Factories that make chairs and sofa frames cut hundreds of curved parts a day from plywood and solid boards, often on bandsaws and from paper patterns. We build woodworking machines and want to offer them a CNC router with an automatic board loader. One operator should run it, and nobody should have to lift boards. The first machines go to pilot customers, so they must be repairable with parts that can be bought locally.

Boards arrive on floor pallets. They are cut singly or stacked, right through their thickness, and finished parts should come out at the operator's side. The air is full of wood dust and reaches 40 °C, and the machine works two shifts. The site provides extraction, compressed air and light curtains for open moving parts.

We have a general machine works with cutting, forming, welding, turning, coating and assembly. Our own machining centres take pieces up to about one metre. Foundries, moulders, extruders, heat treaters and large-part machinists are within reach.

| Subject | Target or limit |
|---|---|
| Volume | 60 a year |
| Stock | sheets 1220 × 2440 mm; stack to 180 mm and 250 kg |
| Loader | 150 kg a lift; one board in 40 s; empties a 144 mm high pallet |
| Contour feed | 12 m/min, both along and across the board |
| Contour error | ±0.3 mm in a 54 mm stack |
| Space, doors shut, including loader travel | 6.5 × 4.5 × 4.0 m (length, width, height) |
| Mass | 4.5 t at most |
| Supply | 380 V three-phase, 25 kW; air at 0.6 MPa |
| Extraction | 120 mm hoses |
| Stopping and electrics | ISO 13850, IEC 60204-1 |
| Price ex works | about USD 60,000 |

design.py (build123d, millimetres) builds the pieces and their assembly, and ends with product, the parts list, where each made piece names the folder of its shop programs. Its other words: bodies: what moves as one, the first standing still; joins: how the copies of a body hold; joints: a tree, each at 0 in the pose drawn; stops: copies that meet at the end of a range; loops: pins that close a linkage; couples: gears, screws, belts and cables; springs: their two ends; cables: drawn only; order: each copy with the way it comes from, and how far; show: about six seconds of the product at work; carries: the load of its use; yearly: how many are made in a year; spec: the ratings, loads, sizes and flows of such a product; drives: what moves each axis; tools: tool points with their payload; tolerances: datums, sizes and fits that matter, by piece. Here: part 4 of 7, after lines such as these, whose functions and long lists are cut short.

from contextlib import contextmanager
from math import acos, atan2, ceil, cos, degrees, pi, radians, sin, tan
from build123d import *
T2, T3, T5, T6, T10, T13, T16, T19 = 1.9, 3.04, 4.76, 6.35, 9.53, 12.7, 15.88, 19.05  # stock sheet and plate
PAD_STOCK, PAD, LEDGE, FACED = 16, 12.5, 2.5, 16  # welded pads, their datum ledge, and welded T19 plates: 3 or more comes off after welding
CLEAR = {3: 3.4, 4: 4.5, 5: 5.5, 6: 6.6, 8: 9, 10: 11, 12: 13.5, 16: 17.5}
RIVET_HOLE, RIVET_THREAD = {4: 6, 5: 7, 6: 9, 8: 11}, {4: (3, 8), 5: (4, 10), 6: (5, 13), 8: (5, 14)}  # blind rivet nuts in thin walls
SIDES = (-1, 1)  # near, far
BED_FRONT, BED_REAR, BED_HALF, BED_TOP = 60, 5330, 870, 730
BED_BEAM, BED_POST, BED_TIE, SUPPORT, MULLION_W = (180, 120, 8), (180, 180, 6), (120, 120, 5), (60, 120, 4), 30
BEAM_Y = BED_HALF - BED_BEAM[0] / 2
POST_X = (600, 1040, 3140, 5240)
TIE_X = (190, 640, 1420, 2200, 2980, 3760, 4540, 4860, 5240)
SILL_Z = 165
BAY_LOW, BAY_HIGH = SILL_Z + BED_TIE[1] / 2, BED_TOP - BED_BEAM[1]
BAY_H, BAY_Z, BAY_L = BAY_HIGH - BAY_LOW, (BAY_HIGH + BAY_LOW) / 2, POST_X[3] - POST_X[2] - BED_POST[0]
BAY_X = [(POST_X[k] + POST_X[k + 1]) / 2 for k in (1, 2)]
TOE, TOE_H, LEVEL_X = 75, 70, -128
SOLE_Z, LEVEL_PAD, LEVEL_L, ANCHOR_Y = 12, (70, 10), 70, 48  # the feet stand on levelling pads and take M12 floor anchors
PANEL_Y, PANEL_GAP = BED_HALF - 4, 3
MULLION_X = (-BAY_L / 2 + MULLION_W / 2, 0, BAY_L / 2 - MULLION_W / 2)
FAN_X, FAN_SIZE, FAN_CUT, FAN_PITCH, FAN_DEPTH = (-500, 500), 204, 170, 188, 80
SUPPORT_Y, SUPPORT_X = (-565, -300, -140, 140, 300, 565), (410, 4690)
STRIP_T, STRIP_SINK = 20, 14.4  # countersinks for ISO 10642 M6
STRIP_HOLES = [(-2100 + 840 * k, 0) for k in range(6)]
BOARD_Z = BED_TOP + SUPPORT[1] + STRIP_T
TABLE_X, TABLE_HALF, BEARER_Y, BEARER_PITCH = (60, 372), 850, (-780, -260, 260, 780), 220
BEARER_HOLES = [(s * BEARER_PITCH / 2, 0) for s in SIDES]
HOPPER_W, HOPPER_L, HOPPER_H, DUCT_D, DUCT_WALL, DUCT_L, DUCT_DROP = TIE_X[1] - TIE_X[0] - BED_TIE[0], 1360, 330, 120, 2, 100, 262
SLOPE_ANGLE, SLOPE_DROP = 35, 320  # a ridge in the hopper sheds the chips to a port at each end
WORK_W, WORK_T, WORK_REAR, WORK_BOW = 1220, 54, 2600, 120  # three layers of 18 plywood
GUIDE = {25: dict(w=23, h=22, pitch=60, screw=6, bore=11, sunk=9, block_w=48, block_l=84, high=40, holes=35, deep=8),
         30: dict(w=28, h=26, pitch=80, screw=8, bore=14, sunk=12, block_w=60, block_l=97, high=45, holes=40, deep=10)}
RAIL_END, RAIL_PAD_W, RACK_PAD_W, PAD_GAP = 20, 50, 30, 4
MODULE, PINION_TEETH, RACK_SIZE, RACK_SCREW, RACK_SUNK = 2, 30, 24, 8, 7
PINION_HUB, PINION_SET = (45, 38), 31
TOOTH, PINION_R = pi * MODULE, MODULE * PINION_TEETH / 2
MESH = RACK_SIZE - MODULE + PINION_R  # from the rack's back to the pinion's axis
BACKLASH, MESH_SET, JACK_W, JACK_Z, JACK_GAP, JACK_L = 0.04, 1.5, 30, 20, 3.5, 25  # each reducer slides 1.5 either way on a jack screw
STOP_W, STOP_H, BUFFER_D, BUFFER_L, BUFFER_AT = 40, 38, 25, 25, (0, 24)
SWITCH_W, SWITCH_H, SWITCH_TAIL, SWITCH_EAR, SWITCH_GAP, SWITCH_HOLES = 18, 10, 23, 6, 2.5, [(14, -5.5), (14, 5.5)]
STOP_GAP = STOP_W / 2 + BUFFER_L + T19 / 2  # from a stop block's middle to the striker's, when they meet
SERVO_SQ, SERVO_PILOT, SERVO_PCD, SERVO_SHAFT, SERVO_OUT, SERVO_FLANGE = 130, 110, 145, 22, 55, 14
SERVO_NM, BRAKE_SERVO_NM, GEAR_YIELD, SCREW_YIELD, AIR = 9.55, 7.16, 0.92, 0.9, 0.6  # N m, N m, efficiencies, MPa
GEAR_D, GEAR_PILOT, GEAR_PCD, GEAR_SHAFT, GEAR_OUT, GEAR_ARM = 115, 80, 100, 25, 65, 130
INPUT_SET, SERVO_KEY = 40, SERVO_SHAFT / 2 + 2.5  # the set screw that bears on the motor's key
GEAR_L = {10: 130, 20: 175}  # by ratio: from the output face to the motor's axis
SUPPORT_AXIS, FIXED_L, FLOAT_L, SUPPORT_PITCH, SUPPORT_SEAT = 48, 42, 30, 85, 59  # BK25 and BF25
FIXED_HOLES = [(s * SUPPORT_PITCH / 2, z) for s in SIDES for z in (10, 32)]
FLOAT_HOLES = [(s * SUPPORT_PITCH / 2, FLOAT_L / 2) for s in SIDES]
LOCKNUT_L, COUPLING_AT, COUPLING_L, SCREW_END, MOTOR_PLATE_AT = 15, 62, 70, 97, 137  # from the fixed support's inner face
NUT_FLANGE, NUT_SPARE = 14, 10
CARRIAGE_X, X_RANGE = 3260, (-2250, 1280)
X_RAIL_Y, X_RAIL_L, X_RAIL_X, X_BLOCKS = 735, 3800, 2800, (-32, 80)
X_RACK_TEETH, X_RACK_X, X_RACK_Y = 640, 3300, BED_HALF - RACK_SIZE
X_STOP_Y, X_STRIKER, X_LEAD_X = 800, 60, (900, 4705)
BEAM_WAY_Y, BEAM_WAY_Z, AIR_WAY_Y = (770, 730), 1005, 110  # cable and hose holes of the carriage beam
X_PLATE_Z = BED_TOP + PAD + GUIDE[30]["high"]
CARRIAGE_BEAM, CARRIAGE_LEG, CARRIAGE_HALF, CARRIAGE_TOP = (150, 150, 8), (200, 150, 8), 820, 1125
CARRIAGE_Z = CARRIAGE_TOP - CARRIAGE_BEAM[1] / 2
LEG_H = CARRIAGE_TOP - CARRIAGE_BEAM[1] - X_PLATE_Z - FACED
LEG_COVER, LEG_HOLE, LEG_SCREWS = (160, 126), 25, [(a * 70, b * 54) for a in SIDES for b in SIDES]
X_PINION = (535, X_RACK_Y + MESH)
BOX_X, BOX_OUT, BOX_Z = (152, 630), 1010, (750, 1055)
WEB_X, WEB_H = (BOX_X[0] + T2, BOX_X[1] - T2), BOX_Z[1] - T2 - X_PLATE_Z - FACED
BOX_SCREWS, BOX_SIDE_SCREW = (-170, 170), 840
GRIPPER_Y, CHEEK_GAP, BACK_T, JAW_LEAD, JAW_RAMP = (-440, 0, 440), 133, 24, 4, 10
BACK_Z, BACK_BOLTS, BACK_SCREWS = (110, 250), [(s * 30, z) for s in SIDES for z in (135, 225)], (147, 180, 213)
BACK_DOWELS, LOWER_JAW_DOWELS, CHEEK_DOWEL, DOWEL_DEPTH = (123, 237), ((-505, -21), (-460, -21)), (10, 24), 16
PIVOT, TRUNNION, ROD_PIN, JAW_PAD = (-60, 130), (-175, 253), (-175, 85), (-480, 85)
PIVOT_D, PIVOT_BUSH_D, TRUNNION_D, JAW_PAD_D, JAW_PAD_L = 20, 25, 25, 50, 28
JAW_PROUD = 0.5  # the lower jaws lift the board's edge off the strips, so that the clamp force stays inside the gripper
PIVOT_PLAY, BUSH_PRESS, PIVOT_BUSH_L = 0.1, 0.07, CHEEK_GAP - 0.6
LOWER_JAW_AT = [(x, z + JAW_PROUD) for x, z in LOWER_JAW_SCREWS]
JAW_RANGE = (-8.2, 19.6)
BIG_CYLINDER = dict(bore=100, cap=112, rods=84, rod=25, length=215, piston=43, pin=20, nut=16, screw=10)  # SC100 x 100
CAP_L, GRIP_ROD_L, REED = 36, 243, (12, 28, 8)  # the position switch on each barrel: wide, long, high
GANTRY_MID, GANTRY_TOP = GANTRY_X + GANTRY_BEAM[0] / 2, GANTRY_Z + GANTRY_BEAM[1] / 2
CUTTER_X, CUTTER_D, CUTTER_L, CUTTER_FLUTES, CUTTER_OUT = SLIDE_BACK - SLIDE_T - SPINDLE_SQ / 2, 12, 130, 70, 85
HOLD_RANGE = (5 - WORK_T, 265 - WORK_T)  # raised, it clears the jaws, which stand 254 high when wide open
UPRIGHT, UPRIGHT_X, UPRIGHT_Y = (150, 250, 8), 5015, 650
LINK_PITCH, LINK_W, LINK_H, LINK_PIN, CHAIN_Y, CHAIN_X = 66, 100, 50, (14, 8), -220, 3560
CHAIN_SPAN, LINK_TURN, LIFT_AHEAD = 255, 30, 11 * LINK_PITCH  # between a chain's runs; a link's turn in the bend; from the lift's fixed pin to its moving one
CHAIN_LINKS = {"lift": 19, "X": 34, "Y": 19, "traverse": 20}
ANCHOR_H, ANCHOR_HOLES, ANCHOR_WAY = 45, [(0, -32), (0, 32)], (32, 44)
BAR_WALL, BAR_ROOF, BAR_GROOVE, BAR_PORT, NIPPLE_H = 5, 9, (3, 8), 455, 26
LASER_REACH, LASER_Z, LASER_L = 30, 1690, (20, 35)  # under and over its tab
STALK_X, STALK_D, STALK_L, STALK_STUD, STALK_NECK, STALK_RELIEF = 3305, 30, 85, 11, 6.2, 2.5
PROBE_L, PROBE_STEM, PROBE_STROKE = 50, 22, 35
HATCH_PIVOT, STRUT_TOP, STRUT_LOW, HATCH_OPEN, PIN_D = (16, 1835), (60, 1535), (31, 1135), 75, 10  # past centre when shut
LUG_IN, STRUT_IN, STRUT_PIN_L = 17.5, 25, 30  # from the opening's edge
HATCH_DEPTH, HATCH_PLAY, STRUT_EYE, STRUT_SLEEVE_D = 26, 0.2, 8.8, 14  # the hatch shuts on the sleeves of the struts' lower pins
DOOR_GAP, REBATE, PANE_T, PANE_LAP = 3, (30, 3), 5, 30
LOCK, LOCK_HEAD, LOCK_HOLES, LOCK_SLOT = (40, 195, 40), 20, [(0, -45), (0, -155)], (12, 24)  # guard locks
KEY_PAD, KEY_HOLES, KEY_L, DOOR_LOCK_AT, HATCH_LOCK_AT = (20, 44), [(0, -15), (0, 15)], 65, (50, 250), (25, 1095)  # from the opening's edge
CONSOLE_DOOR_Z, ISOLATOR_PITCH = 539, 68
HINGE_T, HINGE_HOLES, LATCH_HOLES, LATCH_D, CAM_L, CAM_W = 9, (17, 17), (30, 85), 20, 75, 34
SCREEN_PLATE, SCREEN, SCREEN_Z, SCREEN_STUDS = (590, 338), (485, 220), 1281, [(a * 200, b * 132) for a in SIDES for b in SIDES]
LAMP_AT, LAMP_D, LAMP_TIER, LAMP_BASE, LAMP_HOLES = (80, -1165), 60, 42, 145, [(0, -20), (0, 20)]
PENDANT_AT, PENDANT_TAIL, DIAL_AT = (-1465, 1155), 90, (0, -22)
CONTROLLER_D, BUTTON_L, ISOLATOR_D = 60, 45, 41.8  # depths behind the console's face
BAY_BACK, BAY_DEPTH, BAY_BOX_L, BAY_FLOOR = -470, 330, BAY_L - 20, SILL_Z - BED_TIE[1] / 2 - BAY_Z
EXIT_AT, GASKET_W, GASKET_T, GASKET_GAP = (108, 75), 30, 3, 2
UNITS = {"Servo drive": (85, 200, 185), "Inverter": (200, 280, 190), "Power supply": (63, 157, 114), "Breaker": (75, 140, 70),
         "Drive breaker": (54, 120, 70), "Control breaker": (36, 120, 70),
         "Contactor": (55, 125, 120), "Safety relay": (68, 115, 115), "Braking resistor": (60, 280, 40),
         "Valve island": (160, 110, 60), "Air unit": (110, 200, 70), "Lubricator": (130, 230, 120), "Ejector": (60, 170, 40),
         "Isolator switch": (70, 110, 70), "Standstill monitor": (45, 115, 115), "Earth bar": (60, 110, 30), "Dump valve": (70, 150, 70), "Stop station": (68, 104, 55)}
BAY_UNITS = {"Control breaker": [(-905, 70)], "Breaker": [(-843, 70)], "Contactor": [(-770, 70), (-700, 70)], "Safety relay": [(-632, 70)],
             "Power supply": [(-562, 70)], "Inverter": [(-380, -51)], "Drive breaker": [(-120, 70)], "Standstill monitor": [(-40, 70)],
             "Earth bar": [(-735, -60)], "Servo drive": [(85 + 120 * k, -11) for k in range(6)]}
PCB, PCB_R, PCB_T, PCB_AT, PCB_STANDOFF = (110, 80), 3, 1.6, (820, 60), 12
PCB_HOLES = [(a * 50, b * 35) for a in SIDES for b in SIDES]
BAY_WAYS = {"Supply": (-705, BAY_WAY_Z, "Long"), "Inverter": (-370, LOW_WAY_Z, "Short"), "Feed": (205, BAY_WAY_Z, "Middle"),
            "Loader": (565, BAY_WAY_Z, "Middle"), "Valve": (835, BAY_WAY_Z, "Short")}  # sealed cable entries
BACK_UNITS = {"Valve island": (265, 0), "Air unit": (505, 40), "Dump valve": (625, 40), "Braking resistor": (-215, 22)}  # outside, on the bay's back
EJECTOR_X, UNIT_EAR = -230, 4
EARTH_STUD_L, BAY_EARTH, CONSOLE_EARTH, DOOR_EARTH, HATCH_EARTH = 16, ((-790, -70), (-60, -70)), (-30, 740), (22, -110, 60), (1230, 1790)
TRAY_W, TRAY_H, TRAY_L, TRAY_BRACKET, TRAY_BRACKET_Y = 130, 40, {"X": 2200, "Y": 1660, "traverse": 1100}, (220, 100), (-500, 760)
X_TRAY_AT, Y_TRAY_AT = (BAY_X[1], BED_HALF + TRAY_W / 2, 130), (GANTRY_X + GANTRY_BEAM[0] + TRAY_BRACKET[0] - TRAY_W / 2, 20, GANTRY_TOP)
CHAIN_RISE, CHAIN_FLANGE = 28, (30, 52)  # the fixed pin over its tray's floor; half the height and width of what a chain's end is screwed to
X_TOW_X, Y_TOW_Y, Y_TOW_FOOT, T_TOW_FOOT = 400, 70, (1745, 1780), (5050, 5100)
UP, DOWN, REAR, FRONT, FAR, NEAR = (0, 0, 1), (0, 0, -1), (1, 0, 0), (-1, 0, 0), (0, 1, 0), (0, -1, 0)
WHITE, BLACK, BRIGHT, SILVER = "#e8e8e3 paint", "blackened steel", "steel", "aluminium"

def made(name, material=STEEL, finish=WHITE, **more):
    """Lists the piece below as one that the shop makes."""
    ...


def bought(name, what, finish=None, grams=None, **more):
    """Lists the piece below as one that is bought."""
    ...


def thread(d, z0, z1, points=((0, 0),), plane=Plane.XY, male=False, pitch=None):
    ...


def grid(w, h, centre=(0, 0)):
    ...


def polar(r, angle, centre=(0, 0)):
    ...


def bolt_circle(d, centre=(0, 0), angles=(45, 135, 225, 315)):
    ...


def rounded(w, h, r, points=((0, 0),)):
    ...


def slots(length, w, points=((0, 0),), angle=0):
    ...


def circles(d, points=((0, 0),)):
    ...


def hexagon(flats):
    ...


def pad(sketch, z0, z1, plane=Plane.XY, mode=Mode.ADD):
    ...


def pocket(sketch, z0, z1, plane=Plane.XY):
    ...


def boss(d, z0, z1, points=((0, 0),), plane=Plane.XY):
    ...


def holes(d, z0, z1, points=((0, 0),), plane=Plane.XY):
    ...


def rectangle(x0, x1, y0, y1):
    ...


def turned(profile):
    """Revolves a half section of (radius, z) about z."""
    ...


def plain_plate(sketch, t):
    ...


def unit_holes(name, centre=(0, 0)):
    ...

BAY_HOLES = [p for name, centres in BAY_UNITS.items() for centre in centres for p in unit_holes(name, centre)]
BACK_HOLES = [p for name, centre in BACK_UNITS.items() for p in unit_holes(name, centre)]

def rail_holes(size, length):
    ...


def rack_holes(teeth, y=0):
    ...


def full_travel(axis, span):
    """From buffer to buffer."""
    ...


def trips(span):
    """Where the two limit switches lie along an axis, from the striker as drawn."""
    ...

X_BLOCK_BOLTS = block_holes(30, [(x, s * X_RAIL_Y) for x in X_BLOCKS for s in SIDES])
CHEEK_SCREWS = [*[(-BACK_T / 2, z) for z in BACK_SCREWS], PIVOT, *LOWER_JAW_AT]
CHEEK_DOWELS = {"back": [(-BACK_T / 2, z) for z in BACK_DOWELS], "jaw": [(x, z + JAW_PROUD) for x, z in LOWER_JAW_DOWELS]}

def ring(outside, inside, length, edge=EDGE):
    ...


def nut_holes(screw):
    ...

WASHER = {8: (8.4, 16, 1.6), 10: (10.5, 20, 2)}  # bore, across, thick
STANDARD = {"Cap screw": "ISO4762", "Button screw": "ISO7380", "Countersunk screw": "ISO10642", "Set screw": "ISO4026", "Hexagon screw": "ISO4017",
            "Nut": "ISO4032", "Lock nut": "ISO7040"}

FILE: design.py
@bought("Hose nipple", "push-in fitting M20 x 1.5 for 16 hose", "black plastic", 35, threads=thread(20, 0, -8, male=True, pitch=1.5))
def make_hose_nipple():
    with BuildPart() as piece:
        boss(20, -8, 0)
        pad(hexagon(27), 0, 8)
        boss(24, 8, NIPPLE_H)
        holes(13, -8, NIPPLE_H)
    return piece.part


PROBE = "sprung plunger sensor 24 V PNP, 35 stroke, with M8 stud"


@bought("Board sensor", PROBE, "black paint", 70, threads=thread(8, 0, 14, male=True))
def make_board_sensor():
    with BuildPart() as piece:
        boss(8, 0, 14)
        boss(STALK_D, -PROBE_L, 0)
        holes(PROBE_STEM + 0.1, -PROBE_L, -2)
        holes(PROBE_STEM + 4.1, 6 - PROBE_L, -2)
    return piece.part


@bought("Sensor plunger", PROBE, "black plastic", 55)
def make_sensor_plunger():
    """Gives way further than the suction bars float."""
    shoulder = -PROBE_L - PROBE_STROKE
    with BuildPart() as piece:
        boss(PROBE_STEM + 4, 6 - PROBE_L, 12 - PROBE_L)
        boss(PROBE_STEM, shoulder, 6 - PROBE_L)
        boss(44, shoulder - 16, shoulder)
    return piece.part


# ======================================================================== electrics and pneumatics
def wall_unit(name):
    """A case on a back plate with two ears, and a terminal strip at each end of its front."""
    w, h, depth = UNITS[name]
    with BuildPart() as piece:
        pad(rectangle(-w / 2, w / 2, -h / 2, h / 2), 0, UNIT_EAR)
        pad(rectangle(-w / 2, w / 2, 16 - h / 2, h / 2 - 16), 0, depth - 12)
        pad(rectangle(-w / 2, w / 2, 32 - h / 2, h / 2 - 32), 0, depth)
        holes(CLEAR[5], 0, UNIT_EAR, unit_holes(name))
    return piece.part


@bought("Servo drive", "AC servo drive 380 V 2 kW, 8 A (24 A peak), with brake output and STO", "dark grey plastic", 2400)
def make_servo_drive():
    return wall_unit("Servo drive")


@bought("Inverter", "spindle inverter 380 V 15 kW 32 A, with finned heat sink and cooling fan", "dark grey plastic", 6500)
def make_inverter():
    return wall_unit("Inverter")


@bought("Power supply", "switch-mode power supply 380 V to 24 V 10 A, 91% efficient, vented case, fused", SILVER, 1000)
def make_power_supply():
    return wall_unit("Power supply")


@bought("Breaker", "circuit breaker 3 poles 63 A", "grey plastic", 800)
def make_breaker():
    return wall_unit("Breaker")


@bought("Drive breaker", "circuit breaker 3 poles 25 A", "grey plastic", 400)
def make_drive_breaker():
    return wall_unit("Drive breaker")


@bought("Control breaker", "circuit breaker 2 poles 6 A", "grey plastic", 260)
def make_control_breaker():
    return wall_unit("Control breaker")


@bought("Contactor", "contactor 3 poles 65 A, 24 V coil", "grey plastic", 900)
def make_contactor():
    return wall_unit("Contactor")


@bought("Safety relay", "configurable safety relay 24 V, two-channel inputs, instant and delayed outputs, monitored reset", "yellow plastic", 450)
def make_safety_relay():
    return wall_unit("Safety relay")


@bought("Braking resistor", "braking resistor 40 ohm 1000 W in a sealed aluminium case, IP65, with thermal cut-out", SILVER, 1100)
def make_braking_resistor():
    """One stop of the spindle warms it by 5 K."""
    return wall_unit("Braking resistor")


@bought("Valve island", "valve island, four 5/2 valves 24 V 3 W in two pressure zones, with regulators and a normally closed 24 V stop valve in each cylinder line", SILVER, 1500)
def make_valve_island():
    return wall_unit("Valve island")


@bought("Air unit", "air filter and regulator with lockable shut-off valve, G1/2", "dark grey plastic", 900)
def make_air_unit():
    return wall_unit("Air unit")


@bought("Dump valve", "soft-start and dump valve G1/2, 24 V 3 W, with pressure switch", "dark grey plastic", 700)
def make_dump_valve():
    return wall_unit("Dump valve")


@bought("Standstill monitor", "sensorless safety standstill monitor 24 V, for motors to 690 V", "yellow plastic", 300)
def make_standstill_monitor():
    return wall_unit("Standstill monitor")


@bought("Earth bar", "protective earth terminal block, 12 ways to 16 mm2", "#8aa820 plastic", 180)
def make_earth_bar():
    return wall_unit("Earth bar")


@bought("Stop station", "emergency stop button in a wall box, two break contacts", "yellow plastic", 200)
def make_stop_station():
    depth = UNITS["Stop station"][2]
    with BuildPart() as piece:
        add(wall_unit("Stop station"))
        turned([(0, depth), (10, depth), (10, depth + 18), (20, depth + 18), (20, depth + 30, 6), (0, depth + 30)])
    return piece.part


@bought("Line laser", "line laser M12, 24 V, class 1", "black paint", 30, threads=thread(12, -LASER_L[0], LASER_L[1], male=True, pitch=1))
def make_line_laser():
    with BuildPart() as piece:
        boss(12, -LASER_L[0], LASER_L[1])
    return piece.part


@bought("Lubricator", "automatic lubricator 1.5 l, 24 V 20 W", "grey plastic", 2600)
def make_lubricator():
    return wall_unit("Lubricator")


@bought("Ejector", "multi-stage vacuum ejector, 120 l/min at 0.6 bar of vacuum, with filter, check valve, blow-off and 24 V vacuum switch", "black plastic", 600)
def make_ejector():
    return wall_unit("Ejector")


@bought("Isolator switch", "main isolator switch 3 poles 63 A, with earth terminal", "grey plastic", 450)
def make_isolator_switch():
    return wall_unit("Isolator switch")


@bought("Exit filter", "exit filter 204 x 204, IP54", "#c4c8ca plastic", 300, threads=thread(5, 0, 12, grid(FAN_PITCH, FAN_PITCH)))
def make_exit_filter():
    with BuildPart() as piece:
        pad(rounded(FAN_SIZE, FAN_SIZE, 6), 0, 20)
        chamfer(piece.faces().sort_by(Axis.Z)[-1].edges(), 4)
        pocket(rounded(FAN_CUT, 7, 1, [(0, 14 * k - 77) for k in range(12)]), 8, 20)
        pad(rounded(FAN_CUT - 2, FAN_CUT - 2, 4), -30, 0)
        holes(5, 0, 12, grid(FAN_PITCH, FAN_PITCH))
    return piece.part


@bought("Filter fan", "filter fan 204 x 204, 24 V 12 W", "#c4c8ca plastic", 900, threads=thread(5, 0, 12, grid(FAN_PITCH, FAN_PITCH)))
def make_filter_fan():
    with BuildPart() as piece:
        add(make_exit_filter())
        boss(150, -FAN_DEPTH, -30)
    return piece.part


@bought("Controller", "panel CNC with touch screen and I/O, 24 V 40 W", "#0c1212 plastic", 4500)
def make_controller():
    with BuildPart() as piece:
        pad(rounded(SCREEN[0] - 1, SCREEN[1] - 1, 3), 0, T3)
        pad(rounded(SCREEN[0] + 30, SCREEN[1] + 64, 4), -UNIT_EAR, 0)
        pad(rounded(SCREEN[0], SCREEN[1] + 10, 4), -CONTROLLER_D, 0)
        holes(CLEAR[5], -UNIT_EAR, 0, SCREEN_STUDS)
    return piece.part


def panel_button(head):
    with BuildPart() as piece:
        turned([(0, -BUTTON_L), (10, -BUTTON_L), (10, -16), (11, -16), (11, 0), (15, 0), *head])
    return piece.part


BUTTON_THREAD = thread(22, 0, -16, male=True, pitch=1)


@bought("Stop button", "emergency stop button 22 mm, two break contacts", "#a01820 plastic", 60, threads=BUTTON_THREAD)
def make_stop_button():
    return panel_button([(15, 10), (10, 10), (10, 18), (20, 18), (20, 30, 6), (0, 30)])


@bought("Push button", "push button 22 mm, 24 V", "black plastic", 40, threads=BUTTON_THREAD)
def make_push_button():
    return panel_button([(15, 12), (12, 12), (12, 16), (0, 16)])


@bought("Fence socket", "keyed panel socket 22 mm, 8 poles, 24 V", "black plastic", 40, threads=BUTTON_THREAD)
def make_fence_socket():
    return panel_button([(15, 4), (10, 4), (10, 14), (8, 14), (8, 2), (0, 2)])


@bought("Key switch", "key switch 22 mm, 24 V, with its keys", "black plastic", 70, threads=BUTTON_THREAD)
def make_key_switch():
    with BuildPart() as piece:
        add(panel_button([(15, 14), (0, 14)]))
        pad(rounded(22, 26, 5, [(0, 25)]), -2, 2, Plane.YZ)
        pad(circles(36, [(0, -16)]) - circles(32, [(0, -16)]) + slots(70, 22, [(0, -42)]), 30, 33)
    return piece.part


@bought("Button nut", "ring nut M22 x 1", "black plastic", 4, threads=thread(22, 0, 6, pitch=1))
def make_button_nut():
    return ring(29, 22, 6)


ISOLATOR = "door-coupling rotary handle for the main isolator, red on yellow"


@bought("Isolator", ISOLATOR, "#f0b810 plastic", 350, threads=thread(5, 0, 12, grid(ISOLATOR_PITCH, ISOLATOR_PITCH)))
def make_isolator():
    with BuildPart() as piece:
        pad(rounded(92, 92, 6), 0, 14)
        pad(rounded(54, 54, 3), -ISOLATOR_D, 0)
        holes(5, 0, 12, grid(ISOLATOR_PITCH, ISOLATOR_PITCH))
        holes(10.1, -20, 14)
    return piece.part


@bought("Isolator knob", ISOLATOR, "#801820 plastic", 50)
def make_isolator_knob():
    with BuildPart() as piece:
        turned([(0, -19.9), (5, -19.9), (5, 14.1), (38, 14.1), (36, 36, 5), (0, 36)])
        pad(slots(72, 18, angle=90), 36, 54)
    return piece.part


PENDANT = "handwheel pendant 100 pulses, 24 V, with magnet back, 100 N"


@bought("Pendant", PENDANT, "black plastic", 450)
def make_pendant():
    with BuildPart() as piece:
        pad(rounded(78, 124, 14), 0, 50)
        fillet(piece.faces().sort_by(Axis.Z)[-1].edges(), 6)
        pad(rounded(50, 44, 8, [(0, 62)]) - rounded(28, 14, 4, [(0, 70)]), 4, 22)
        boss(18, 50, 62, [(s * 19, 34) for s in SIDES])
        boss(16, 60, PENDANT_TAIL, [(0, 25)], Plane.XZ)
        holes(10.1, 30, 50, [DIAL_AT])
    return piece.part


@bought("Pendant dial", PENDANT, SILVER, 80)
def make_pendant_dial():
    with BuildPart() as piece:
        turned([(0, 30.1), (5, 30.1), (5, 50.1), (30, 50.1), (30, 56), (24, 60), (24, 68), (0, 68)])
        boss(9, 68, 82, [(0, 15)])
    return piece.part


LAMP = "LED tower lamp 60 mm, three tiers, 24 V 4 W"


@bought("Lamp foot", LAMP, "white plastic", 250, threads=thread(5, 0, 12, LAMP_HOLES))
def make_lamp_foot():
    with BuildPart() as piece:
        turned([(0, 0), (28, 0), (28, 12), (11, 20), (11, 85), (LAMP_D / 2, 95), (LAMP_D / 2, LAMP_BASE), (0, LAMP_BASE)])
        boss(44, -16, 16, [(0, 50)], Plane.XZ)  # the knuckle that folds it for shipping, and its screw
        boss(10, -19, 19, [(0, 50)], Plane.XZ)
        holes(5, 0, 12, LAMP_HOLES)
    return piece.part


def lamp_tier():
    with BuildPart() as piece:
        boss(LAMP_D, 0, LAMP_TIER)
        chamfer(piece.edges().filter_by(GeomType.CIRCLE), 2)
    return piece.part


@bought("Green tier", LAMP, "#2c8a58 plastic", 60)
def make_green_tier():
    return lamp_tier()


@bought("Amber tier", LAMP, "#f05a14 plastic", 60)
def make_amber_tier():
    return lamp_tier()


@bought("Red tier", LAMP, "#d01824 plastic", 60)
def make_red_tier():
    return lamp_tier()


# ======================================================================== door fittings
HINGE, LATCH, STRUT = "cabinet friction hinge 54 x 60, 180 degrees", "quarter-turn lever latch with detent", "gas spring 180 N with friction stop"


def leaf_holes(side):
    return [(side * HINGE_HOLES[0], s * HINGE_HOLES[1]) for s in SIDES]


@bought("Hinge wall leaf", HINGE, "#34342f paint", 70, threads=thread(5, 0, HINGE_T - 1, leaf_holes(1)))
def make_hinge_wall_leaf():
    with BuildPart() as piece:
        pad(rectangle(2, 27, -30, 30), 0, HINGE_T)
        boss(14, -30, 30, [(0, HINGE_T)], Plane.XZ)
        pocket(rectangle(-8, 8, -14.1, 14.1), 0, 2 * HINGE_T)
        boss(6, -15, 15, [(0, HINGE_T)], Plane.XZ)
        holes(5, 0, HINGE_T - 1, leaf_holes(1))
    return piece.part


@bought("Hinge door leaf", HINGE, "#34342f paint", 60, threads=thread(5, 0, HINGE_T - 1, leaf_holes(-1)))
def make_hinge_door_leaf():
    with BuildPart() as piece:
        pad(rectangle(-27, -8, -30, 30) + rectangle(-9, -2, -14, 14), 0, HINGE_T)
        boss(14, -14, 14, [(0, HINGE_T)], Plane.XZ)
        holes(6.1, -14, 14, [(0, HINGE_T)], Plane.XZ)
        holes(5, 0, HINGE_T - 1, leaf_holes(-1))
    return piece.part


CAM_Z, CAM_SQUARE_L = -T2 - REBATE[0] - 0.6, 4.4


@bought("Latch case", LATCH, "chrome", 120, threads=thread(5, 0, 7.5, [(0, y) for y in LATCH_HOLES]))
def make_latch_case():
    with BuildPart() as piece:
        pad(rounded(34, 125, 14, [(0, 40)]), 0, 9)
        boss(LATCH_D, CAM_Z + 0.1, 0)
        holes(12.1, CAM_Z, 9)
        holes(5, 0, 7.5, [(0, y) for y in LATCH_HOLES])
    return piece.part


@bought("Latch lever", LATCH, "#77797b paint", 80, threads=thread(5, CAM_Z - CAM_SQUARE_L, CAM_Z + 10))
def make_latch_lever():
    with BuildPart() as piece:
        pad(rounded(20, 108, 8, [(0, 40)]), 9.1, 15)
        boss(12, CAM_Z, 9.1)
        boss(16, 15, 17)  # lock barrel
        pocket(rectangle(-1, 1, -4.5, 4.5), 13, 17)
        pad(rectangle(-4, 4, -4, 4), CAM_Z - CAM_SQUARE_L, CAM_Z)
        holes(5, CAM_Z - CAM_SQUARE_L, CAM_Z + 10)
    return piece.part


@made("Latch cam", finish="zinc steel")
def make_latch_cam():
    """Fits the latch's 8 mm square."""
    with BuildPart() as piece:
        pad(slots(CAM_L + CAM_W / 2, CAM_W, [(CAM_W / 4 - CAM_L / 2, 0)]), -T5, 0)
        pocket(rectangle(-4.15, 4.15, -4.15, 4.15), -T5, 0)
    return piece.part


GUARD_LOCK = "guard locking switch, locked by spring, freed by a 24 V 8 W solenoid, 2500 N, with inside release"


@bought("Guard lock", GUARD_LOCK, "#b02020 plastic", 450)
def make_guard_lock():
    """The key enters along z at the origin; the bolt inside isn't drawn"""
    w, length, high = LOCK
    with BuildPart() as piece:
        pad(rounded(w, length, 4, [(0, LOCK_HEAD - length / 2)]), 0, high)
        pocket(rounded(*LOCK_SLOT, 1), 0, high - 4)
        holes(CLEAR[5], 0, high, LOCK_HOLES)
        holes(10, 9, high, LOCK_HOLES)
    return piece.part


@bought("Lock key", "key for a guard locking switch", "zinc steel", 45)
def make_lock_key():
    with BuildPart() as piece:
        pad(rounded(*KEY_PAD, 3), 0, 4)
        pad(rectangle(-1.5, 1.5, -8, 8), 0, KEY_L)
        pocket(rounded(8, 10, 1, [(0, KEY_L - 10)]), -2, 2, Plane.YZ)
        holes(CLEAR[4], 0, 4, KEY_HOLES)
    return piece.part


@bought("Pivot spacer", "nylon spacer 10.2 x 18 x 2.8", "white plastic", 0.6, material="PA6")
def make_pivot_spacer():
    return plain_plate(circles(18) - circles(PIN_D + 0.2), DOOR_GAP - HATCH_PLAY)


@bought("Strut sleeve", "nylon spacer 10.2 x 14 x 20.4", "white plastic", 1.7, material="PA6")
def make_strut_sleeve():
    return plain_plate(circles(STRUT_SLEEVE_D) - circles(PIN_D + 0.2), STRUT_IN - STRUT_EYE / 2 - HATCH_PLAY)


def strut_length(opened):
    arm = Vector(STRUT_TOP[0] - HATCH_PIVOT[0], STRUT_TOP[1] - HATCH_PIVOT[1]).rotate(Axis.Z, -opened)
    return (arm + Vector(*HATCH_PIVOT) - Vector(*STRUT_LOW)).length


STRUT_STROKE = strut_length(HATCH_OPEN) - strut_length(0)


def strut_eye():
    boss(18, -STRUT_EYE / 2, STRUT_EYE / 2, plane=Plane.XZ)
    holes(PIN_D + 0.1, -5, 5, plane=Plane.XZ)


@bought("Strut tube", STRUT, "black paint", 300)
def make_strut_tube():
    with BuildPart() as piece:
        boss(8, 0, 30)
        boss(20, 30, STRUT_STROKE + 90)
        holes(17, 45, STRUT_STROKE + 70)
        holes(8.1, 45, STRUT_STROKE + 90)
        strut_eye()
    return piece.part


@bought("Strut rod", STRUT, "chrome", 170)
def make_strut_rod():
    low = 50 - strut_length(0)
    with BuildPart() as piece:
        boss(8, low, 0)
        boss(16.9, low, low + 20)
        strut_eye()
    return piece.part


WORK_FRONT = CUTTER_X + CUTTER_D / 2 + 2 - WORK_BOW


@bought("Workpiece", "plywood boards, 1220 wide, stacked to 54", "birch plywood", 88000, material="plywood", prop=True)
def make_workpiece():
    """Its front edge is the bow of the last cut."""
    half = WORK_W / 2
    with BuildPart() as piece:
        with BuildSketch():
            with BuildLine():
                Polyline((WORK_BOW, -half), (WORK_REAR - WORK_FRONT, -half), (WORK_REAR - WORK_FRONT, half), (WORK_BOW, half))
                ThreePointArc((WORK_BOW, half), (0, 0), (WORK_BOW, -half))
            make_face()
        extrude(amount=WORK_T)
    return piece.part


# ======================================================================== assembly plan
PLACES, BODIES, JOINS, JOINTS, STOPS, COUPLES, LOOPS, DRIVES = {}, {"frame": []}, [], [], [], [], [], []
ORDER = [[]]  # the steps of the machine, and of the groups that are being built aside
BODY = ["frame"]
MOTORS, SWITCHES, PORTS, CHAINS = {}, {}, {}, {}  # where cables and hoses end and run


def at(x, y, z, up=UP, along=REAR):
    """Puts a piece's origin there, its z along up and its x along along."""
    return Location(Plane((x, y, z), along, up))


def spot(place, x=0, y=0, z=0):
    return [round(v, 3) for v in (place * Pos(x, y, z)).position]


def way_of(place, own=UP):
    return [round(v, 6) for v in (place * Pos(*own)).position - place.position]


FLIP = Rot(180, 0, 0)


def copy_of(piece, place, body=None):
    PLACES.setdefault(piece, []).append(place)
    name = f"{piece}-{len(PLACES[piece])}"
    BODIES.setdefault(body or BODY[-1], []).append(name)
    return name


def step(names, way, travel, then=()):
    """then: further moves, counted from the place outward."""
    way_in = {"path": [[travel * v for v in way], *map(list, then)]} if then else {"from": list(way), "travel": travel}
    ORDER[-1].append({"put": names, **(way_in if any("put" in earlier for earlier in ORDER[-1]) else {})})


def fit(piece, place, way=UP, travel=300, body=None, then=(), **joins):
    """Puts one copy on, coming from way, and joins it as the keywords say."""
    name = copy_of(piece, place, body)
    step([name], way, travel, then)
    JOINS.extend([name, other, kind] for kind, others in joins.items() for other in others)
    return name


def fit_unit(parts, way=UP, travel=300, then=()):
    """Puts the parts (piece, place, body) of a bought unit on together."""
    names = [copy_of(*part) for part in parts]
    step(names, way, travel, then)
    return names


def screws(d, length, place, points=((0, 0),), z=0, flip=False, kind="Cap screw", body=None, then=()):
    """Screws whose heads bear on the plane z of that place, from above, or from below if flipped. Those in metal get threadlocker."""
    piece = f"{kind} M{d}x{length}"
    bought(piece, f"{STANDARD[kind]} M{d}x{length}")
    places = [place * Pos(x, y, z) * (FLIP if flip else Pos()) for x, y in points]
    return fit_unit([(piece, p, body) for p in places], way_of(places[0]), length + 15, then)


def buttons(d, length, place, points=((0, 0),), z=0, flip=False, body=None, then=()):
    return screws(d, length, place, points, z, flip, "Button screw", body, then)


def nuts(d, place, points=((0, 0),), kind="Lock nut", body=None, travel=25, then=()):
    piece = f"{kind} M{d}"
    bought(piece, f"{STANDARD[kind]} M{d}")
    return fit_unit([(piece, place * Pos(x, y), body) for x, y in points], way_of(place), travel, then)


def rivet_nuts(d, host, place, points=((0, 0),)):
    """Set into the host's face at that place, after coating."""
    piece, (start, end) = f"Rivet nut M{d}", RIVET_THREAD[d]
    bought(piece, f"blind rivet nut M{d}, knurled, flush head", "zinc steel", d - 3, threads=thread(d, -start, -end))
    JOINS.extend([name, host, "crimp"] for name in fit_unit([(piece, place * Pos(x, y)) for x, y in points], way_of(place), 25))


def line_hole(piece, host, place):
    """Snaps a grommet into the host's face at that place."""
    fit(piece, place, way_of(place), 20, snap=[host])


def chain_headings(axis, ahead):
    """The heading of each link, when the moving pin lies so far ahead of the fixed one, toward the bend."""
    middle, turn = (CHAIN_LINKS[axis] - 1 + ahead / LINK_PITCH) / 2, LINK_TURN
    for _ in range(20):
        headings = [min(max(90 + turn * (k - middle), 0), 180) for k in range(CHAIN_LINKS[axis])]
        x, y = map(sum, zip(*(polar(LINK_PITCH, heading) for heading in headings)))
        middle, turn = middle + (ahead - x) / (2 * LINK_PITCH), turn * y / CHAIN_SPAN
    return headings


def chain_turns(ahead):
    """The turn at the first pin of each link of the lift's chain."""
    headings = chain_headings("lift", ahead)
    return [b - a for a, b in zip([0, *headings], headings)]


def plan_chain(axis, on, moves, first, ahead):
    """first: the fixed pin, with x toward the bend and y toward the moving run. Gives the seats of both ends."""
    point, pins = (0, 0), []
    for heading in (*chain_headings(axis, ahead), 180):
        pins.append(first * Pos(*point) * Rot(0, 0, heading))
        point = polar(LINK_PITCH, heading, point)
    seats = [first * at(x - ANCHOR_H, y, 0, REAR, FAR) for x, y in ((0, 0), (ahead, CHAIN_SPAN))]
    CHAINS[axis] = dict(pins=pins, seats=seats, bodies=(on, moves), bend=(CHAIN_LINKS[axis] * LINK_PITCH + ahead - pi * CHAIN_SPAN / 2) / 2)
    return seats


def weld_tray(piece, axis, moves, centre, bend, tow, span, way, hosts):
    """The tray of a lying chain, with the lug of its fixed end at the middle of the travel. tow: where along the axis the moving end is now."""
    tray, sense, middle = at(*centre, along=bend), sum(bend), sum(span) / 2
    first = tray * at(sense * (tow + middle) - Vector(centre).dot(Vector(bend)) + ANCHOR_H, 0, T3 + CHAIN_RISE, NEAR)
    trough = fit(piece, tray, way, weld=hosts)
    fit("Chain lug", plan_chain(axis, "frame", moves, first, -sense * middle)[0], UP, 60, weld=[trough])


def anchor_chain(axis, fixed, moved):
    """Screws both ends of a chain on; gives the moving one."""
    pins, seats, bodies = (CHAINS[axis][key] for key in ("pins", "seats", "bodies"))
    for piece, k, turn in ((fixed, 0, 0), (moved, -1, 180)):
        end = fit(piece, pins[k] * Rot(0, 0, turn), way_of(seats[k]), 60, bodies[k])
        buttons(6, 16, seats[k], ANCHOR_HOLES, 5, body=bodies[k])
    return end


LINKS = [f"chain link {k + 1}" for k in range(CHAIN_LINKS["lift"])]


def hang_chains():
    """The lift's chain is drawn link by link. The three that lie in trays are drawn as a strand between their ends"""
    for axis in TRAY_L:
        anchor_chain(axis, *[f"{axis.capitalize()} chain end"] * 2)
    end, bodies = anchor_chain("lift", "Chain fixed end", "Chain moving end"), ["arm", *LINKS, "column"]
    for before, body, pin, turn in zip(bodies, bodies[1:], CHAINS["lift"]["pins"], [*chain_turns(LIFT_AHEAD), None]):
        if body in LINKS:
            link = fit("Chain link", pin, way_of(pin, NEAR), 70, body)
            joint(body, "hinge", before, body, spot(pin), NEAR, (round(-2 - turn, 2), round(LINK_TURN + 2 - turn, 2)), limp=True)
        else:
            link = end
            LOOPS.append({"between": [before, body], "at": spot(pin), "axis": NEAR})
        for side in (pin, pin * FLIP):
            fit("Chain pin", side * Pos(0, 0, LINK_W / 2 - LINK_PIN[1]), way_of(side), 15, body, press=[link])


def earth_stud(name, host, place):
    PORTS.setdefault(("earth", name), []).append(place)
    fit("Earth stud", place, way_of(place), 20, weld=[host])


def clevis_bolt(piece, size, place, body):
    """Centred on that place, with its head toward +z."""
    seat = place * Pos(0, 0, -size["pin"])
    fit(piece, seat, way_of(place), 4 * size["pin"], body)
    nuts(size["nut"], seat * FLIP, body=body)


def dowel(d, length, place, into):
    """Centred on that place, and tight in the copy named; its m6 oversize isn't drawn"""
    bought(f"Dowel {d}x{length}", f"ISO2338 {d}x{length}")
    return fit(f"Dowel {d}x{length}", place * Pos(0, 0, -length / 2), way_of(place), length + 15, press=[into])


@contextmanager
def aside(name, way=UP, travel=600, then=()):
    """What is fitted inside is built on the bench, then put on as one."""
    ORDER.append([])
    yield
    steps = ORDER.pop()
    ORDER[-1].append({"group": name, "steps": steps})
    step(["@" + name], way, travel, then)


@contextmanager
def moving(body):
    BODY.append(body)
    yield
    BODY.pop()


def joint(name, kind, on, moves, point, axis, span=None, **more):
    JOINTS.append({"name": name, "type": kind, "on": on, "moves": moves, "at": list(point), "axis": list(axis), **({"range": list(span)} if span else {}), **more})


def guide(piece, size, length, place, blocks, body, end=1):
    """Screws a rail down and slides its blocks on from that end."""
    g = GUIDE[size]
    fit(piece, place, way_of(place), 60)
    screws(g["screw"], 25, place, rail_holes(size, length), g["h"] - g["sunk"])
    for x in sorted(blocks, key=lambda x: end * x):
        fit("Large block" if size == 30 else "Small block", place * Pos(x, 0), way_of(place, (end, 0, 0)), length / 2 - end * x + g["block_l"] / 2 + 5, body)


def fit_rack(piece, teeth, place):
    name = fit(piece, place, way_of(place), 100)
    screws(6, 25, place, rack_holes(teeth, RACK_SCREW), RACK_SIZE - RACK_SUNK)
    return name


def standing(foot, rise, looks):
    """The place of a stop block or striker that stands at foot, rises along rise and faces looks."""
    return at(*foot, looks, Vector(rise).cross(Vector(looks)))


def stop_blocks(name, host, striker, rise, axis, span, tail):
    """Welds a block on past each end of span, for the striker that is now at that foot point. Gives the places of the blocks and of their switches."""
    foot, axis = Vector(striker), Vector(axis)
    blocks = [standing(foot + axis * (end + s * STOP_GAP), rise, axis * -s) for s, end in zip(SIDES, full_travel(name, span))]
    for place in blocks:
        fit("Stop block", place, rise, 60, weld=[host])
    return blocks, [at(*(foot + axis * trip), rise, tail) for trip in trips(span)]


def buffers(motor, places):
    blocks, SWITCHES[motor] = places
    for place in SWITCHES[motor]:
        fit("Limit switch", place, way_of(place), 30)
        screws(3, 12, place, SWITCH_HOLES, SWITCH_EAR)
    return [fit("Buffer", place * Pos(*BUFFER_AT, T19 / 2), way_of(place), 40) for place in blocks]


def end_stops(axis, span, ends, striker):
    STOPS.extend({"joint": axis, "at": end, "between": [striker, name]} for end, name in zip(full_travel(axis, span), ends))


def washers(d, place, points, z, flip=False):
    """Gives the height at which the screws' heads then bear."""
    bought(f"Washer M{d}", f"ISO7089 M{d}")
    places = [place * Pos(x, y, z) * (FLIP if flip else Pos()) for x, y in points]
    fit_unit([(f"Washer M{d}", p) for p in places], way_of(places[0]), 10)
    return z + (-1 if flip else 1) * WASHER[d][2]


def weld_jack(name, plate, centre, rise, away):
    """centre: the middle of the reducer's seat; away: from the rack."""
    PORTS["jack", name] = standing(Vector(centre) + Vector(away) * (GEAR_D / 2 + JACK_GAP), rise, away)
    fit("Jack lug", PORTS["jack", name], rise, 40, weld=[plate])


def rack_drive(name, axis, rack_place, centre, face, motor_way, plugs_way, ratio, sense, plate=FACED, jack_way=()):
    """Reducer, servo and pinion, built aside and screwed to their plate. face: the output flange's height over the rack's seat;
    sense: how far the pinion goes along the rack's x for one millimetre of the axis; jack_way: the jack screw's further moves, where it lies hidden."""
    carrier, shaft_way = BODY[-1], way_of(rack_place)
    along = (Vector(centre) - rack_place.position).dot(Vector(way_of(rack_place, REAR)))
    hub = rack_place * Pos(along, MESH) * Rot(0, 0, -90 - degrees(along % TOOTH / PINION_R))
    case = at(*spot(hub, z=face), shaft_way, motor_way)
    motor = MOTORS[name] = standing(spot(case, GEAR_ARM, 0, GEAR_L[ratio]), plugs_way, -Vector(motor_way))
    gear, engine = ("Reducer", "Servo") if ratio == 10 else ("Lift reducer", "Brake servo")
    with aside(f"{name} drive", shaft_way, 300):
        _, output, sun = fit_unit([(gear, case), (f"{gear} output", hub * Pos(0, 0, face), f"{name} pinion"), (f"{gear} input", motor, f"{name} rotor")])
        stator, rotor = fit_unit([(engine, motor), (f"{engine} shaft", motor, f"{name} rotor")], motor_way, 100)
        screws(8, 30, motor, bolt_circle(SERVO_PCD), -SERVO_FLANGE, True)
        screws(6, 10, motor * at(0, 0, INPUT_SET, FAR), z=SERVO_KEY + 10, kind="Set screw", body=f"{name} rotor")
        pinion = fit("Pinion", hub, -Vector(shaft_way), 80, f"{name} pinion")
        screws(6, 10, hub * at(0, 0, PINION_SET, NEAR), z=GEAR_SHAFT / 2 + 10, kind="Set screw", body=f"{name} pinion")
    jack = PORTS["jack", name] * Pos(0, JACK_Z)
    screws(8, JACK_L, jack, z=JACK_L - JACK_GAP, kind="Set screw", then=jack_way)
    nuts(8, jack * Pos(0, 0, T10), kind="Nut", then=jack_way)
    # Two heads lie close over the rack: a spanner tightens them from the side once the mesh is set
    screws(10, 35, case, bolt_circle(GEAR_PCD), washers(10, case, bolt_circle(GEAR_PCD), -plate, True), True, "Hexagon screw")
    joint(f"{name} pinion", "hinge", carrier, f"{name} pinion", spot(case), shaft_way)
    joint(f"{name} rotor", "hinge", carrier, f"{name} rotor", spot(motor), way_of(motor))
    mesh = {"follows": f"{name} pinion", "drive": axis, "ratio": -sense * degrees(1 / PINION_R), "between": [pinion], "unit": True}
    COUPLES.extend([mesh, {"follows": f"{name} rotor", "drive": f"{name} pinion", "ratio": ratio, "between": [sun, output], "unit": True}])
    return mesh["between"], [stator, rotor]

def screw_drive(axis, screw, length, place, nut_z, slide, way, floating=True):
    """Ball screw with nut, housing, supports and coupling, built aside; then its servo. place: the fixed support's inner face."""
    turning, nut_place, tail = f"{axis} screw", place * Pos(0, 0, nut_z), place * Pos(0, 0, -length - FLOAT_L)
    ahead, back = way_of(place), way_of(place, DOWN)
    with aside(f"{axis} screw set", way, 200):
        spindle, nut = fit_unit([(f"{axis} ball screw", place, turning), (f"{axis} ball nut", nut_place, slide)])
        fit(f"{axis} nut housing", nut_place * Pos(0, 0, -NUT_FLANGE), back, length + nut_z + 60, slide)
        screws(8, 30, nut_place, nut_holes(screw), body=slide)
        fit_unit([("Fixed support", place), ("Fixed support rings", place, turning)], ahead, 120)
        fit("Locknut", place * Pos(0, 0, FIXED_L), ahead, 80, turning)
        if floating:
            _, ring_copy = fit_unit([("Floating support", tail), ("Floating support ring", tail, turning)], back, 60)
            JOINS.append([ring_copy, spindle, "press"])
        coupling = fit("Coupling", place * Pos(0, 0, COUPLING_AT), ahead, 60, turning, clamp=[spindle])
    for support, bolts in [(place, FIXED_HOLES)] + [(tail, FLOAT_HOLES)] * floating:
        screws(10, 70, support * Location(Plane.XZ), bolts, SUPPORT_AXIS - SUPPORT_SEAT, True)
    motor, engine = place * Pos(0, 0, MOTOR_PLATE_AT + T19) * Rot(0, 180, 0), "Servo" if axis == "Y" else "Brake servo"
    MOTORS[axis] = motor
    stator, rotor = fit_unit([(engine, motor), (f"{engine} shaft", motor, turning)], ahead, 120)
    JOINS.append([coupling, rotor, "clamp"])
    screws(8, 30, motor, bolt_circle(SERVO_PCD), -SERVO_FLANGE, True)
    joint(turning, "hinge", BODY[-1], turning, spot(place), [abs(v) for v in ahead])
    COUPLES.append({"follows": turning, "drive": axis, "ratio": -360 / screw["lead"], "between": [spindle, nut], "unit": True})
    return [stator, rotor]


def drive(axis, by, rated, speed, peak=3, brake=False):
    DRIVES.append({"joint": axis, "by": by, "rated": round(rated, 1), "peak": round(peak * rated, 1), "speed": speed, "brake": brake})


def wall_units(name, wall, points, lift=0):
    """lift: how much higher a unit comes in, over a sill."""
    for point in points:
        fit(name, wall * Pos(*point), way_of(wall), 10 if lift else 300, then=[(0, 0, lift), way_of(wall, (0, 0, 500))] if lift else ())
        PORTS.setdefault(name, []).append(wall * Pos(*point))
    screws(5, 16, wall, [p for point in points for p in unit_holes(name, point)], UNIT_EAR)


def build_bed():
    """Arc-welded, stress relieved and straightened; its pads and seats are milled in one setting on a contractor's portal mill. It is painted before anything is screwed on."""
    posts, soles, sills, beams, stops, ties = {}, {}, {}, {}, {}, []
    for s in SIDES:
        beams[s] = fit("Bed beam", at((BED_FRONT + BED_REAR) / 2, s * BEAM_Y, BED_TOP - BED_BEAM[1] / 2), (0, s, 0), weld=ties)
        if s < 0:
            ties = [fit("Cross tie", at(x, 0, BED_TOP - BED_TIE[1] / 2, along=FAR), weld=[beams[s]]) for x in TIE_X]
    for s in SIDES:
        out = (0, s, 0)
        for x, end in ((BED_FRONT, FRONT), (BED_REAR, REAR)):
            fit("Bed beam cap", at(x, s * BEAM_Y, BED_TOP - BED_BEAM[1] / 2, end, FAR), end, weld=[beams[s]])
        for x in POST_X:
            post = posts[s, x] = fit("Bed post", at(x, s * BEAM_Y, (BAY_HIGH + SOLE_Z + T16) / 2, out, UP), out, weld=[beams[s]])
            sole = soles[s, x] = at(x, s * BEAM_Y, SOLE_Z)
            foot = fit("Foot plate", sole, out, weld=[post])
            for g in SIDES:
                fit("Toe gusset", sole * at(-BED_POST[0] / 2, g * 75 - T10 / 2, T16, FAR, FRONT), way_of(sole, FRONT), 100, weld=[post, foot])
    bay_ends = {e: at(BAY_X[1] + e * (BAY_BOX_L + T3) / 2, BAY_BACK, BAY_Z, FRONT, NEAR) for e in SIDES}
    with aside("electrical bay", NEAR, 500):
        box = fit("Bay box", BAY_WALL)
        for e in SIDES:
            fit("Bay end", bay_ends[e], (e, 0, 0), weld=[box])
        for name, point in zip(("bay", "fan panel"), BAY_EARTH):
            earth_stud(name, box, BAY_WALL * Pos(*point))
    for s in SIDES:
        for a, b in zip(POST_X, POST_X[1:]):
            sills[s, a] = fit("Short sill" if a == POST_X[0] else "Long sill", at((a + b) / 2, s * (BED_HALF - BED_TIE[0] / 2), SILL_Z), (0, s, 0), weld=[posts[s, a], posts[s, b]])
    JOINS.extend([box, other, "weld"] for other in (beams[-1], sills[-1, POST_X[2]]))
    for x in POST_X:
        fit("Cross tie", at(x, 0, SILL_Z, along=FAR), DOWN, 250, weld=[posts[s, x] for s in SIDES])

    hopper = at((TIE_X[0] + TIE_X[1]) / 2, 0, BED_TOP - 10)
    with aside("hopper", UP, 500):
        trough = fit("Hopper", hopper)
        for s in SIDES:
            fit("Hopper slope", hopper * at(0, 0, T2 + SLOPE_DROP + 1 - HOPPER_H, along=(0, s, 0)) * Rot(0, SLOPE_ANGLE, 0), (0, s, 0), HOPPER_L / 2, weld=[trough])
        outlets = {s: fit("Hopper outlet", hopper * at(0, s * HOPPER_L / 2, 0, (0, s, 0), (-s, 0, 0)), (0, s, 0), weld=[trough]) for s in SIDES}
    JOINS.extend([trough, tie, "weld"] for tie in ties[:2])
    for s in SIDES:
        fit("Dust port", hopper * at(0, s * (HOPPER_L / 2 + T2), -DUCT_DROP, along=(0, s, 0)), (0, s, 0), weld=[outlets[s]])
    for s in SIDES:
        for middle, post_x in zip(BAY_X, POST_X[1:]):
            face = PANEL_Y - T2 - (GASKET_GAP if (s, middle) == (-1, BAY_X[1]) else 0)
            for x in MULLION_X:
                fit("Mullion", at(middle + x, s * face, BAY_Z, (0, s, 0), UP), (0, s, 0), weld=[beams[s], sills[s, post_x]])
    for z, along, host in ((BAY_HIGH, REAR, beams[-1]), (BAY_LOW, FRONT, sills[-1, POST_X[2]])):
        for x in MULLION_X[::2]:
            fit("Seal rail", at(BAY_X[1] + x / 2, T2 + GASKET_GAP - PANEL_Y, z, FAR, along), NEAR, weld=[host])
    weld_tray("X tray", "X", "carriage", X_TRAY_AT, REAR, CARRIAGE_X + X_TOW_X, X_RANGE, FAR, [sills[1, POST_X[2]]])
    bars = [fit("Support bar", at(sum(SUPPORT_X) / 2, y, BED_TOP + SUPPORT[1] / 2), weld=ties[1:7]) for y in SUPPORT_Y]
    bearers = [fit("Table bearer", at(sum(TABLE_X) / 2, y, BED_TOP + SUPPORT[1] / 2), weld=[beams[y / BEAM_Y] if abs(y) == BEAM_Y else ties[0]]) for y in BEARER_Y]
    for s in SIDES:
        fit("Gantry seat", at(GANTRY_MID, s * BEAM_Y, BED_TOP), weld=[beams[s]])
        fit("Stand seat", at(UPRIGHT_X, s * UPRIGHT_Y, BED_TOP), weld=[beams[s], *ties[-2:]])
        for half in SIDES:
            fit("X rail pad", at(X_RAIL_X + half * (X_RAIL_L / 2 + RAIL_END) / 2, s * X_RAIL_Y, BED_TOP), weld=[beams[s]])
            fit("X rack pad", at(X_RACK_X + half * X_RACK_TEETH * TOOTH / 4, s * (X_RACK_Y + RACK_SCREW), BED_TOP), weld=[beams[s]])
        stops[s] = stop_blocks("X", beams[s], (CARRIAGE_X + X_STRIKER, s * X_STOP_Y, BED_TOP), UP, REAR, X_RANGE, (0, -s, 0))

    for sole in soles.values():  # with the bed on the crane
        fit("Levelling screw", sole * Pos(LEVEL_X, 0, -SOLE_Z), DOWN, LEVEL_L + 20)
        nuts(16, sole * Pos(LEVEL_X, 0, T16), kind="Nut", travel=55)
    for x in X_LEAD_X:
        for z, out in ((BED_TOP, UP), (BAY_HIGH, DOWN)):
            line_hole("Beam grommet", beams[1], at(x, BEAM_Y, z, out))
            if (x, out) != (X_LEAD_X[1], DOWN):  # the bay's roof shuts that one
                line_hole("Beam grommet", beams[-1], at(x, -BEAM_Y, z, out))
    for name, (x, z, _) in BAY_WAYS.items():
        line_hole(f"{name} entry", box, BAY_WALL * Pos(x, z))
    for e in SIDES:
        outside = bay_ends[e] * Pos(*EXIT_AT) * Rot(0, 90 + 90 * e, 0) * Pos(0, 0, T3 / 2)
        fit("Exit filter", outside, (e, 0, 0), 400, then=[(0, -600, 0)])
        buttons(5, 12, outside, grid(FAN_PITCH, FAN_PITCH), -T3, True, then=[(-60 * e, 0, -EXIT_AT[1]), (0, -600, 0)])
    rivet_nuts(5, box, BAY_WALL, BAY_HOLES)
    rivet_nuts(5, box, BAY_WALL * Pos(0, 0, -T3) * FLIP, [(x, -z) for x, z in BACK_HOLES])
    for name, points in BAY_UNITS.items():
        wall_units(name, BAY_WALL, points, -points[0][1] if name == "Inverter" else 0)
    for name, (x, z) in BACK_UNITS.items():
        wall_units(name, BAY_WALL * Pos(0, 0, -T3) * Rot(0, 180, 0), [(-x, z)])
    board = BAY_WALL * Pos(*PCB_AT, PCB_STANDOFF - T3)
    for x, y in PCB_HOLES:
        fit("Standoff", board * Pos(x, y, -PCB_STANDOFF), FAR, 30, press=[box])
    fit("Valve board", board, NEAR)
    screws(3, 8, board, PCB_HOLES, PCB_T)
    for y, bearer in zip(BEARER_Y, bearers):
        rivet_nuts(6, bearer, at(sum(TABLE_X) / 2, y, BOARD_Z - STRIP_T), BEARER_HOLES)
    for y, bar in zip(SUPPORT_Y, bars):
        strip = at(sum(SUPPORT_X) / 2, y, BOARD_Z - STRIP_T)
        rivet_nuts(6, bar, strip, STRIP_HOLES)
        fit("Wear strip", strip)
        screws(6, 35, strip, STRIP_HOLES, STRIP_T - 0.5, kind="Countersunk screw")
    return stops


BAY_WALL = at(BAY_X[1], BAY_BACK, BAY_Z, NEAR)


def build_carriage(stops):
    joint("X", "slide", "frame", "carriage", (CARRIAGE_X, 0, X_PLATE_Z), REAR, full_travel("X", X_RANGE), after={"hold-down": HOLD_RANGE[1]})
    racks, ends = {}, {}
    seats = {s: at(X_RACK_X, s * X_RACK_Y, BED_TOP + PAD, along=(s, 0, 0)) for s in SIDES}
    for s in SIDES:
        guide("X rail", 30, X_RAIL_L, at(X_RAIL_X, s * X_RAIL_Y, BED_TOP + PAD), [CARRIAGE_X + x - X_RAIL_X for x in X_BLOCKS], "carriage")
        racks[s] = fit_rack("X rack", X_RACK_TEETH, seats[s])
        ends[s] = buffers("X near" if s < 0 else "X far", stops[s])
    middle, deck = CARRIAGE_X + CARRIAGE_BEAM[0] / 2, X_PLATE_Z + FACED
    with moving("carriage"):
        with aside("carriage"):
            beam = fit("Carriage beam", at(middle, 0, CARRIAGE_Z, along=FAR))
            for s in SIDES:
                out = (0, s, 0)
                fit("Carriage beam cap", at(middle, s * (CARRIAGE_HALF - T5), CARRIAGE_Z, out), out, weld=[beam])
                leg = fit("Carriage leg", at(middle, s * (CARRIAGE_HALF - CARRIAGE_LEG[0] / 2), deck + LEG_H / 2, (s, 0, 0), UP), DOWN, weld=[beam])
                plate = fit("Carriage plate", at(CARRIAGE_X, 0, X_PLATE_Z) if s > 0 else at(CARRIAGE_X, 0, deck, DOWN), DOWN, weld=[leg])
                fit("Drive web", at(CARRIAGE_X + sum(WEB_X) / 2, s * (CARRIAGE_HALF + T10 / 2), deck, NEAR), weld=[plate])
                weld_jack("X near" if s < 0 else "X far", plate, (CARRIAGE_X + X_PINION[0], s * X_PINION[1], deck), UP, out)
                end_stops("X", X_RANGE, ends[s], fit("Long striker", standing((CARRIAGE_X + X_STRIKER, s * X_STOP_Y, X_PLATE_Z), DOWN, REAR), DOWN, weld=[plate]))
            fit("X tow arm", CHAINS["X"]["seats"][1], DOWN, 40, weld=[plate])
            for y in GRIPPER_Y:
                line_hole("Beam grommet", beam, at(CARRIAGE_X, y + AIR_WAY_Y, CARRIAGE_Z, FRONT, FAR))
            for y in (s * y for s in SIDES for y in BEAM_WAY_Y):
                line_hole("Beam grommet", beam, at(CARRIAGE_X + CARRIAGE_BEAM[0], y, BEAM_WAY_Z, REAR, FAR))
            for s, name in zip(SIDES, ("X near", "X far")):
                mesh, motor = rack_drive(name, "X", seats[s], (CARRIAGE_X + X_PINION[0], 0, 0), deck - BED_TOP - PAD, FRONT, UP, 10, s)
                mesh.append(racks[s])
        drive("X", motor, 2 * SERVO_NM * 10 * GEAR_YIELD / PINION_R * 1000, 250)  # two servos pull in step; one is named
        screws(8, 25, at(CARRIAGE_X, 0, deck), X_BLOCK_BOLTS)
        for s in SIDES:
            x, web = CARRIAGE_X + sum(BOX_X) / 2, s * (CARRIAGE_HALF + T10 / 2)
            leg = at(middle, s * CARRIAGE_HALF, deck + LEG_H / 2, (0, s, 0), UP)
            fit("Leg cover", leg, (0, s, 0))
            buttons(5, 12, leg, LEG_SCREWS, T2)
            fit("Drive cover", at(x, s * BOX_OUT, BOX_Z[0], (0, s, 0), (-s, 0, 0)), (0, s, 0))
            buttons(5, 12, at(x, web, BOX_Z[1]), [(a, 0) for a in BOX_SCREWS])
            buttons(5, 12, at(CARRIAGE_X + BOX_X[1], web, BOX_SIDE_SCREW, REAR, FAR))
        for number, y in enumerate(GRIPPER_Y, 1):
            build_gripper(number, at(CARRIAGE_X, y, BOARD_Z))


def pin_cheeks(side, points, into):
    """Cheeks, back and lower jaw are a numbered set: their dowel holes were reamed in one pass while they were screwed together."""
    for point in points:
        for face in (Pos(), FLIP):
            dowel(*CHEEK_DOWEL, side * Pos(*point) * face * Pos(0, 0, CHEEK_GAP / 2), into)


def build_gripper(number, home):
    jaw, barrel, ram = f"jaw {number}", f"jaw cylinder {number}", f"jaw rod {number}"
    side, half = home * Location(Plane.XZ), CHEEK_GAP / 2
    back = home * at(0, 0, 0, FRONT, NEAR)
    dowelled = {"back": fit("Gripper back", back, FRONT)}
    screws(8, 35, back, BACK_BOLTS, BACK_T)
    with aside(f"gripper {number}", UP, 600):
        fit("Gripper cheek", side * Pos(0, 0, -half - T13))
        dowelled["jaw"] = fit("Lower jaw", home * Pos(0, 0, JAW_PROUD), NEAR)
        buttons(8, 25, side, LOWER_JAW_AT, -half - T13, True)
        fit("Jaw pivot", side * Pos(*PIVOT, -half), NEAR)
        buttons(8, 25, side, [PIVOT], -half - T13, True)
        with moving(jaw), aside(f"lever {number}", NEAR, 200):
            lever = fit("Jaw lever", side)
            fit("Pivot bush", side * Pos(*PIVOT, -PIVOT_BUSH_L / 2), NEAR, press=[lever])
            pads = side * Pos(*JAW_PAD)
            fit("Jaw pad", pads * Pos(0, 0, T19 / 2), NEAR)
            screws(10, 90, pads, z=T19 / 2 + JAW_PAD_L)
            fit("Jaw pad", pads * FLIP * Pos(0, 0, T19 / 2), FAR)
            nuts(10, pads * FLIP * Pos(0, 0, T19 / 2 + JAW_PAD_L))
            case = PORTS[barrel] = home * Pos(TRUNNION[0], 0, TRUNNION[1] - CAP_L / 2)
            cylinder, _, rod = fit_unit([("Gripper cylinder", case, barrel), ("Gripper cylinder cap", case, barrel), ("Gripper rod", home * Pos(ROD_PIN[0], 0, ROD_PIN[1]), ram)])
            clevis_bolt("Jaw clevis bolt", BIG_CYLINDER, side * Pos(*ROD_PIN), ram)
        fit("Gripper cheek", side * Pos(0, 0, half), NEAR)
        buttons(8, 25, side, [PIVOT, *LOWER_JAW_AT], half + T13)
        pin_cheeks(side, CHEEK_DOWELS["jaw"], dowelled["jaw"])
    pin_cheeks(side, CHEEK_DOWELS["back"], dowelled["back"])
    for s in SIDES:
        buttons(8, 25, side, CHEEK_SCREWS[:len(BACK_SCREWS)], s * (half + T13), s < 0)
    joint(jaw, "hinge", "carriage", jaw, spot(side, *PIVOT), FAR, JAW_RANGE)
    joint(barrel, "hinge", "carriage", barrel, spot(side, *TRUNNION), FAR)
    joint(ram, "slide", barrel, ram, spot(side, *TRUNNION), UP)
    LOOPS.append({"between": [ram, jaw], "at": spot(side, *ROD_PIN), "axis": FAR})
    drive(jaw, [cylinder, rod], AIR * pi / 4 * BIG_CYLINDER["bore"] ** 2 * (PIVOT[0] - ROD_PIN[0]) / 1000, 30, 1)
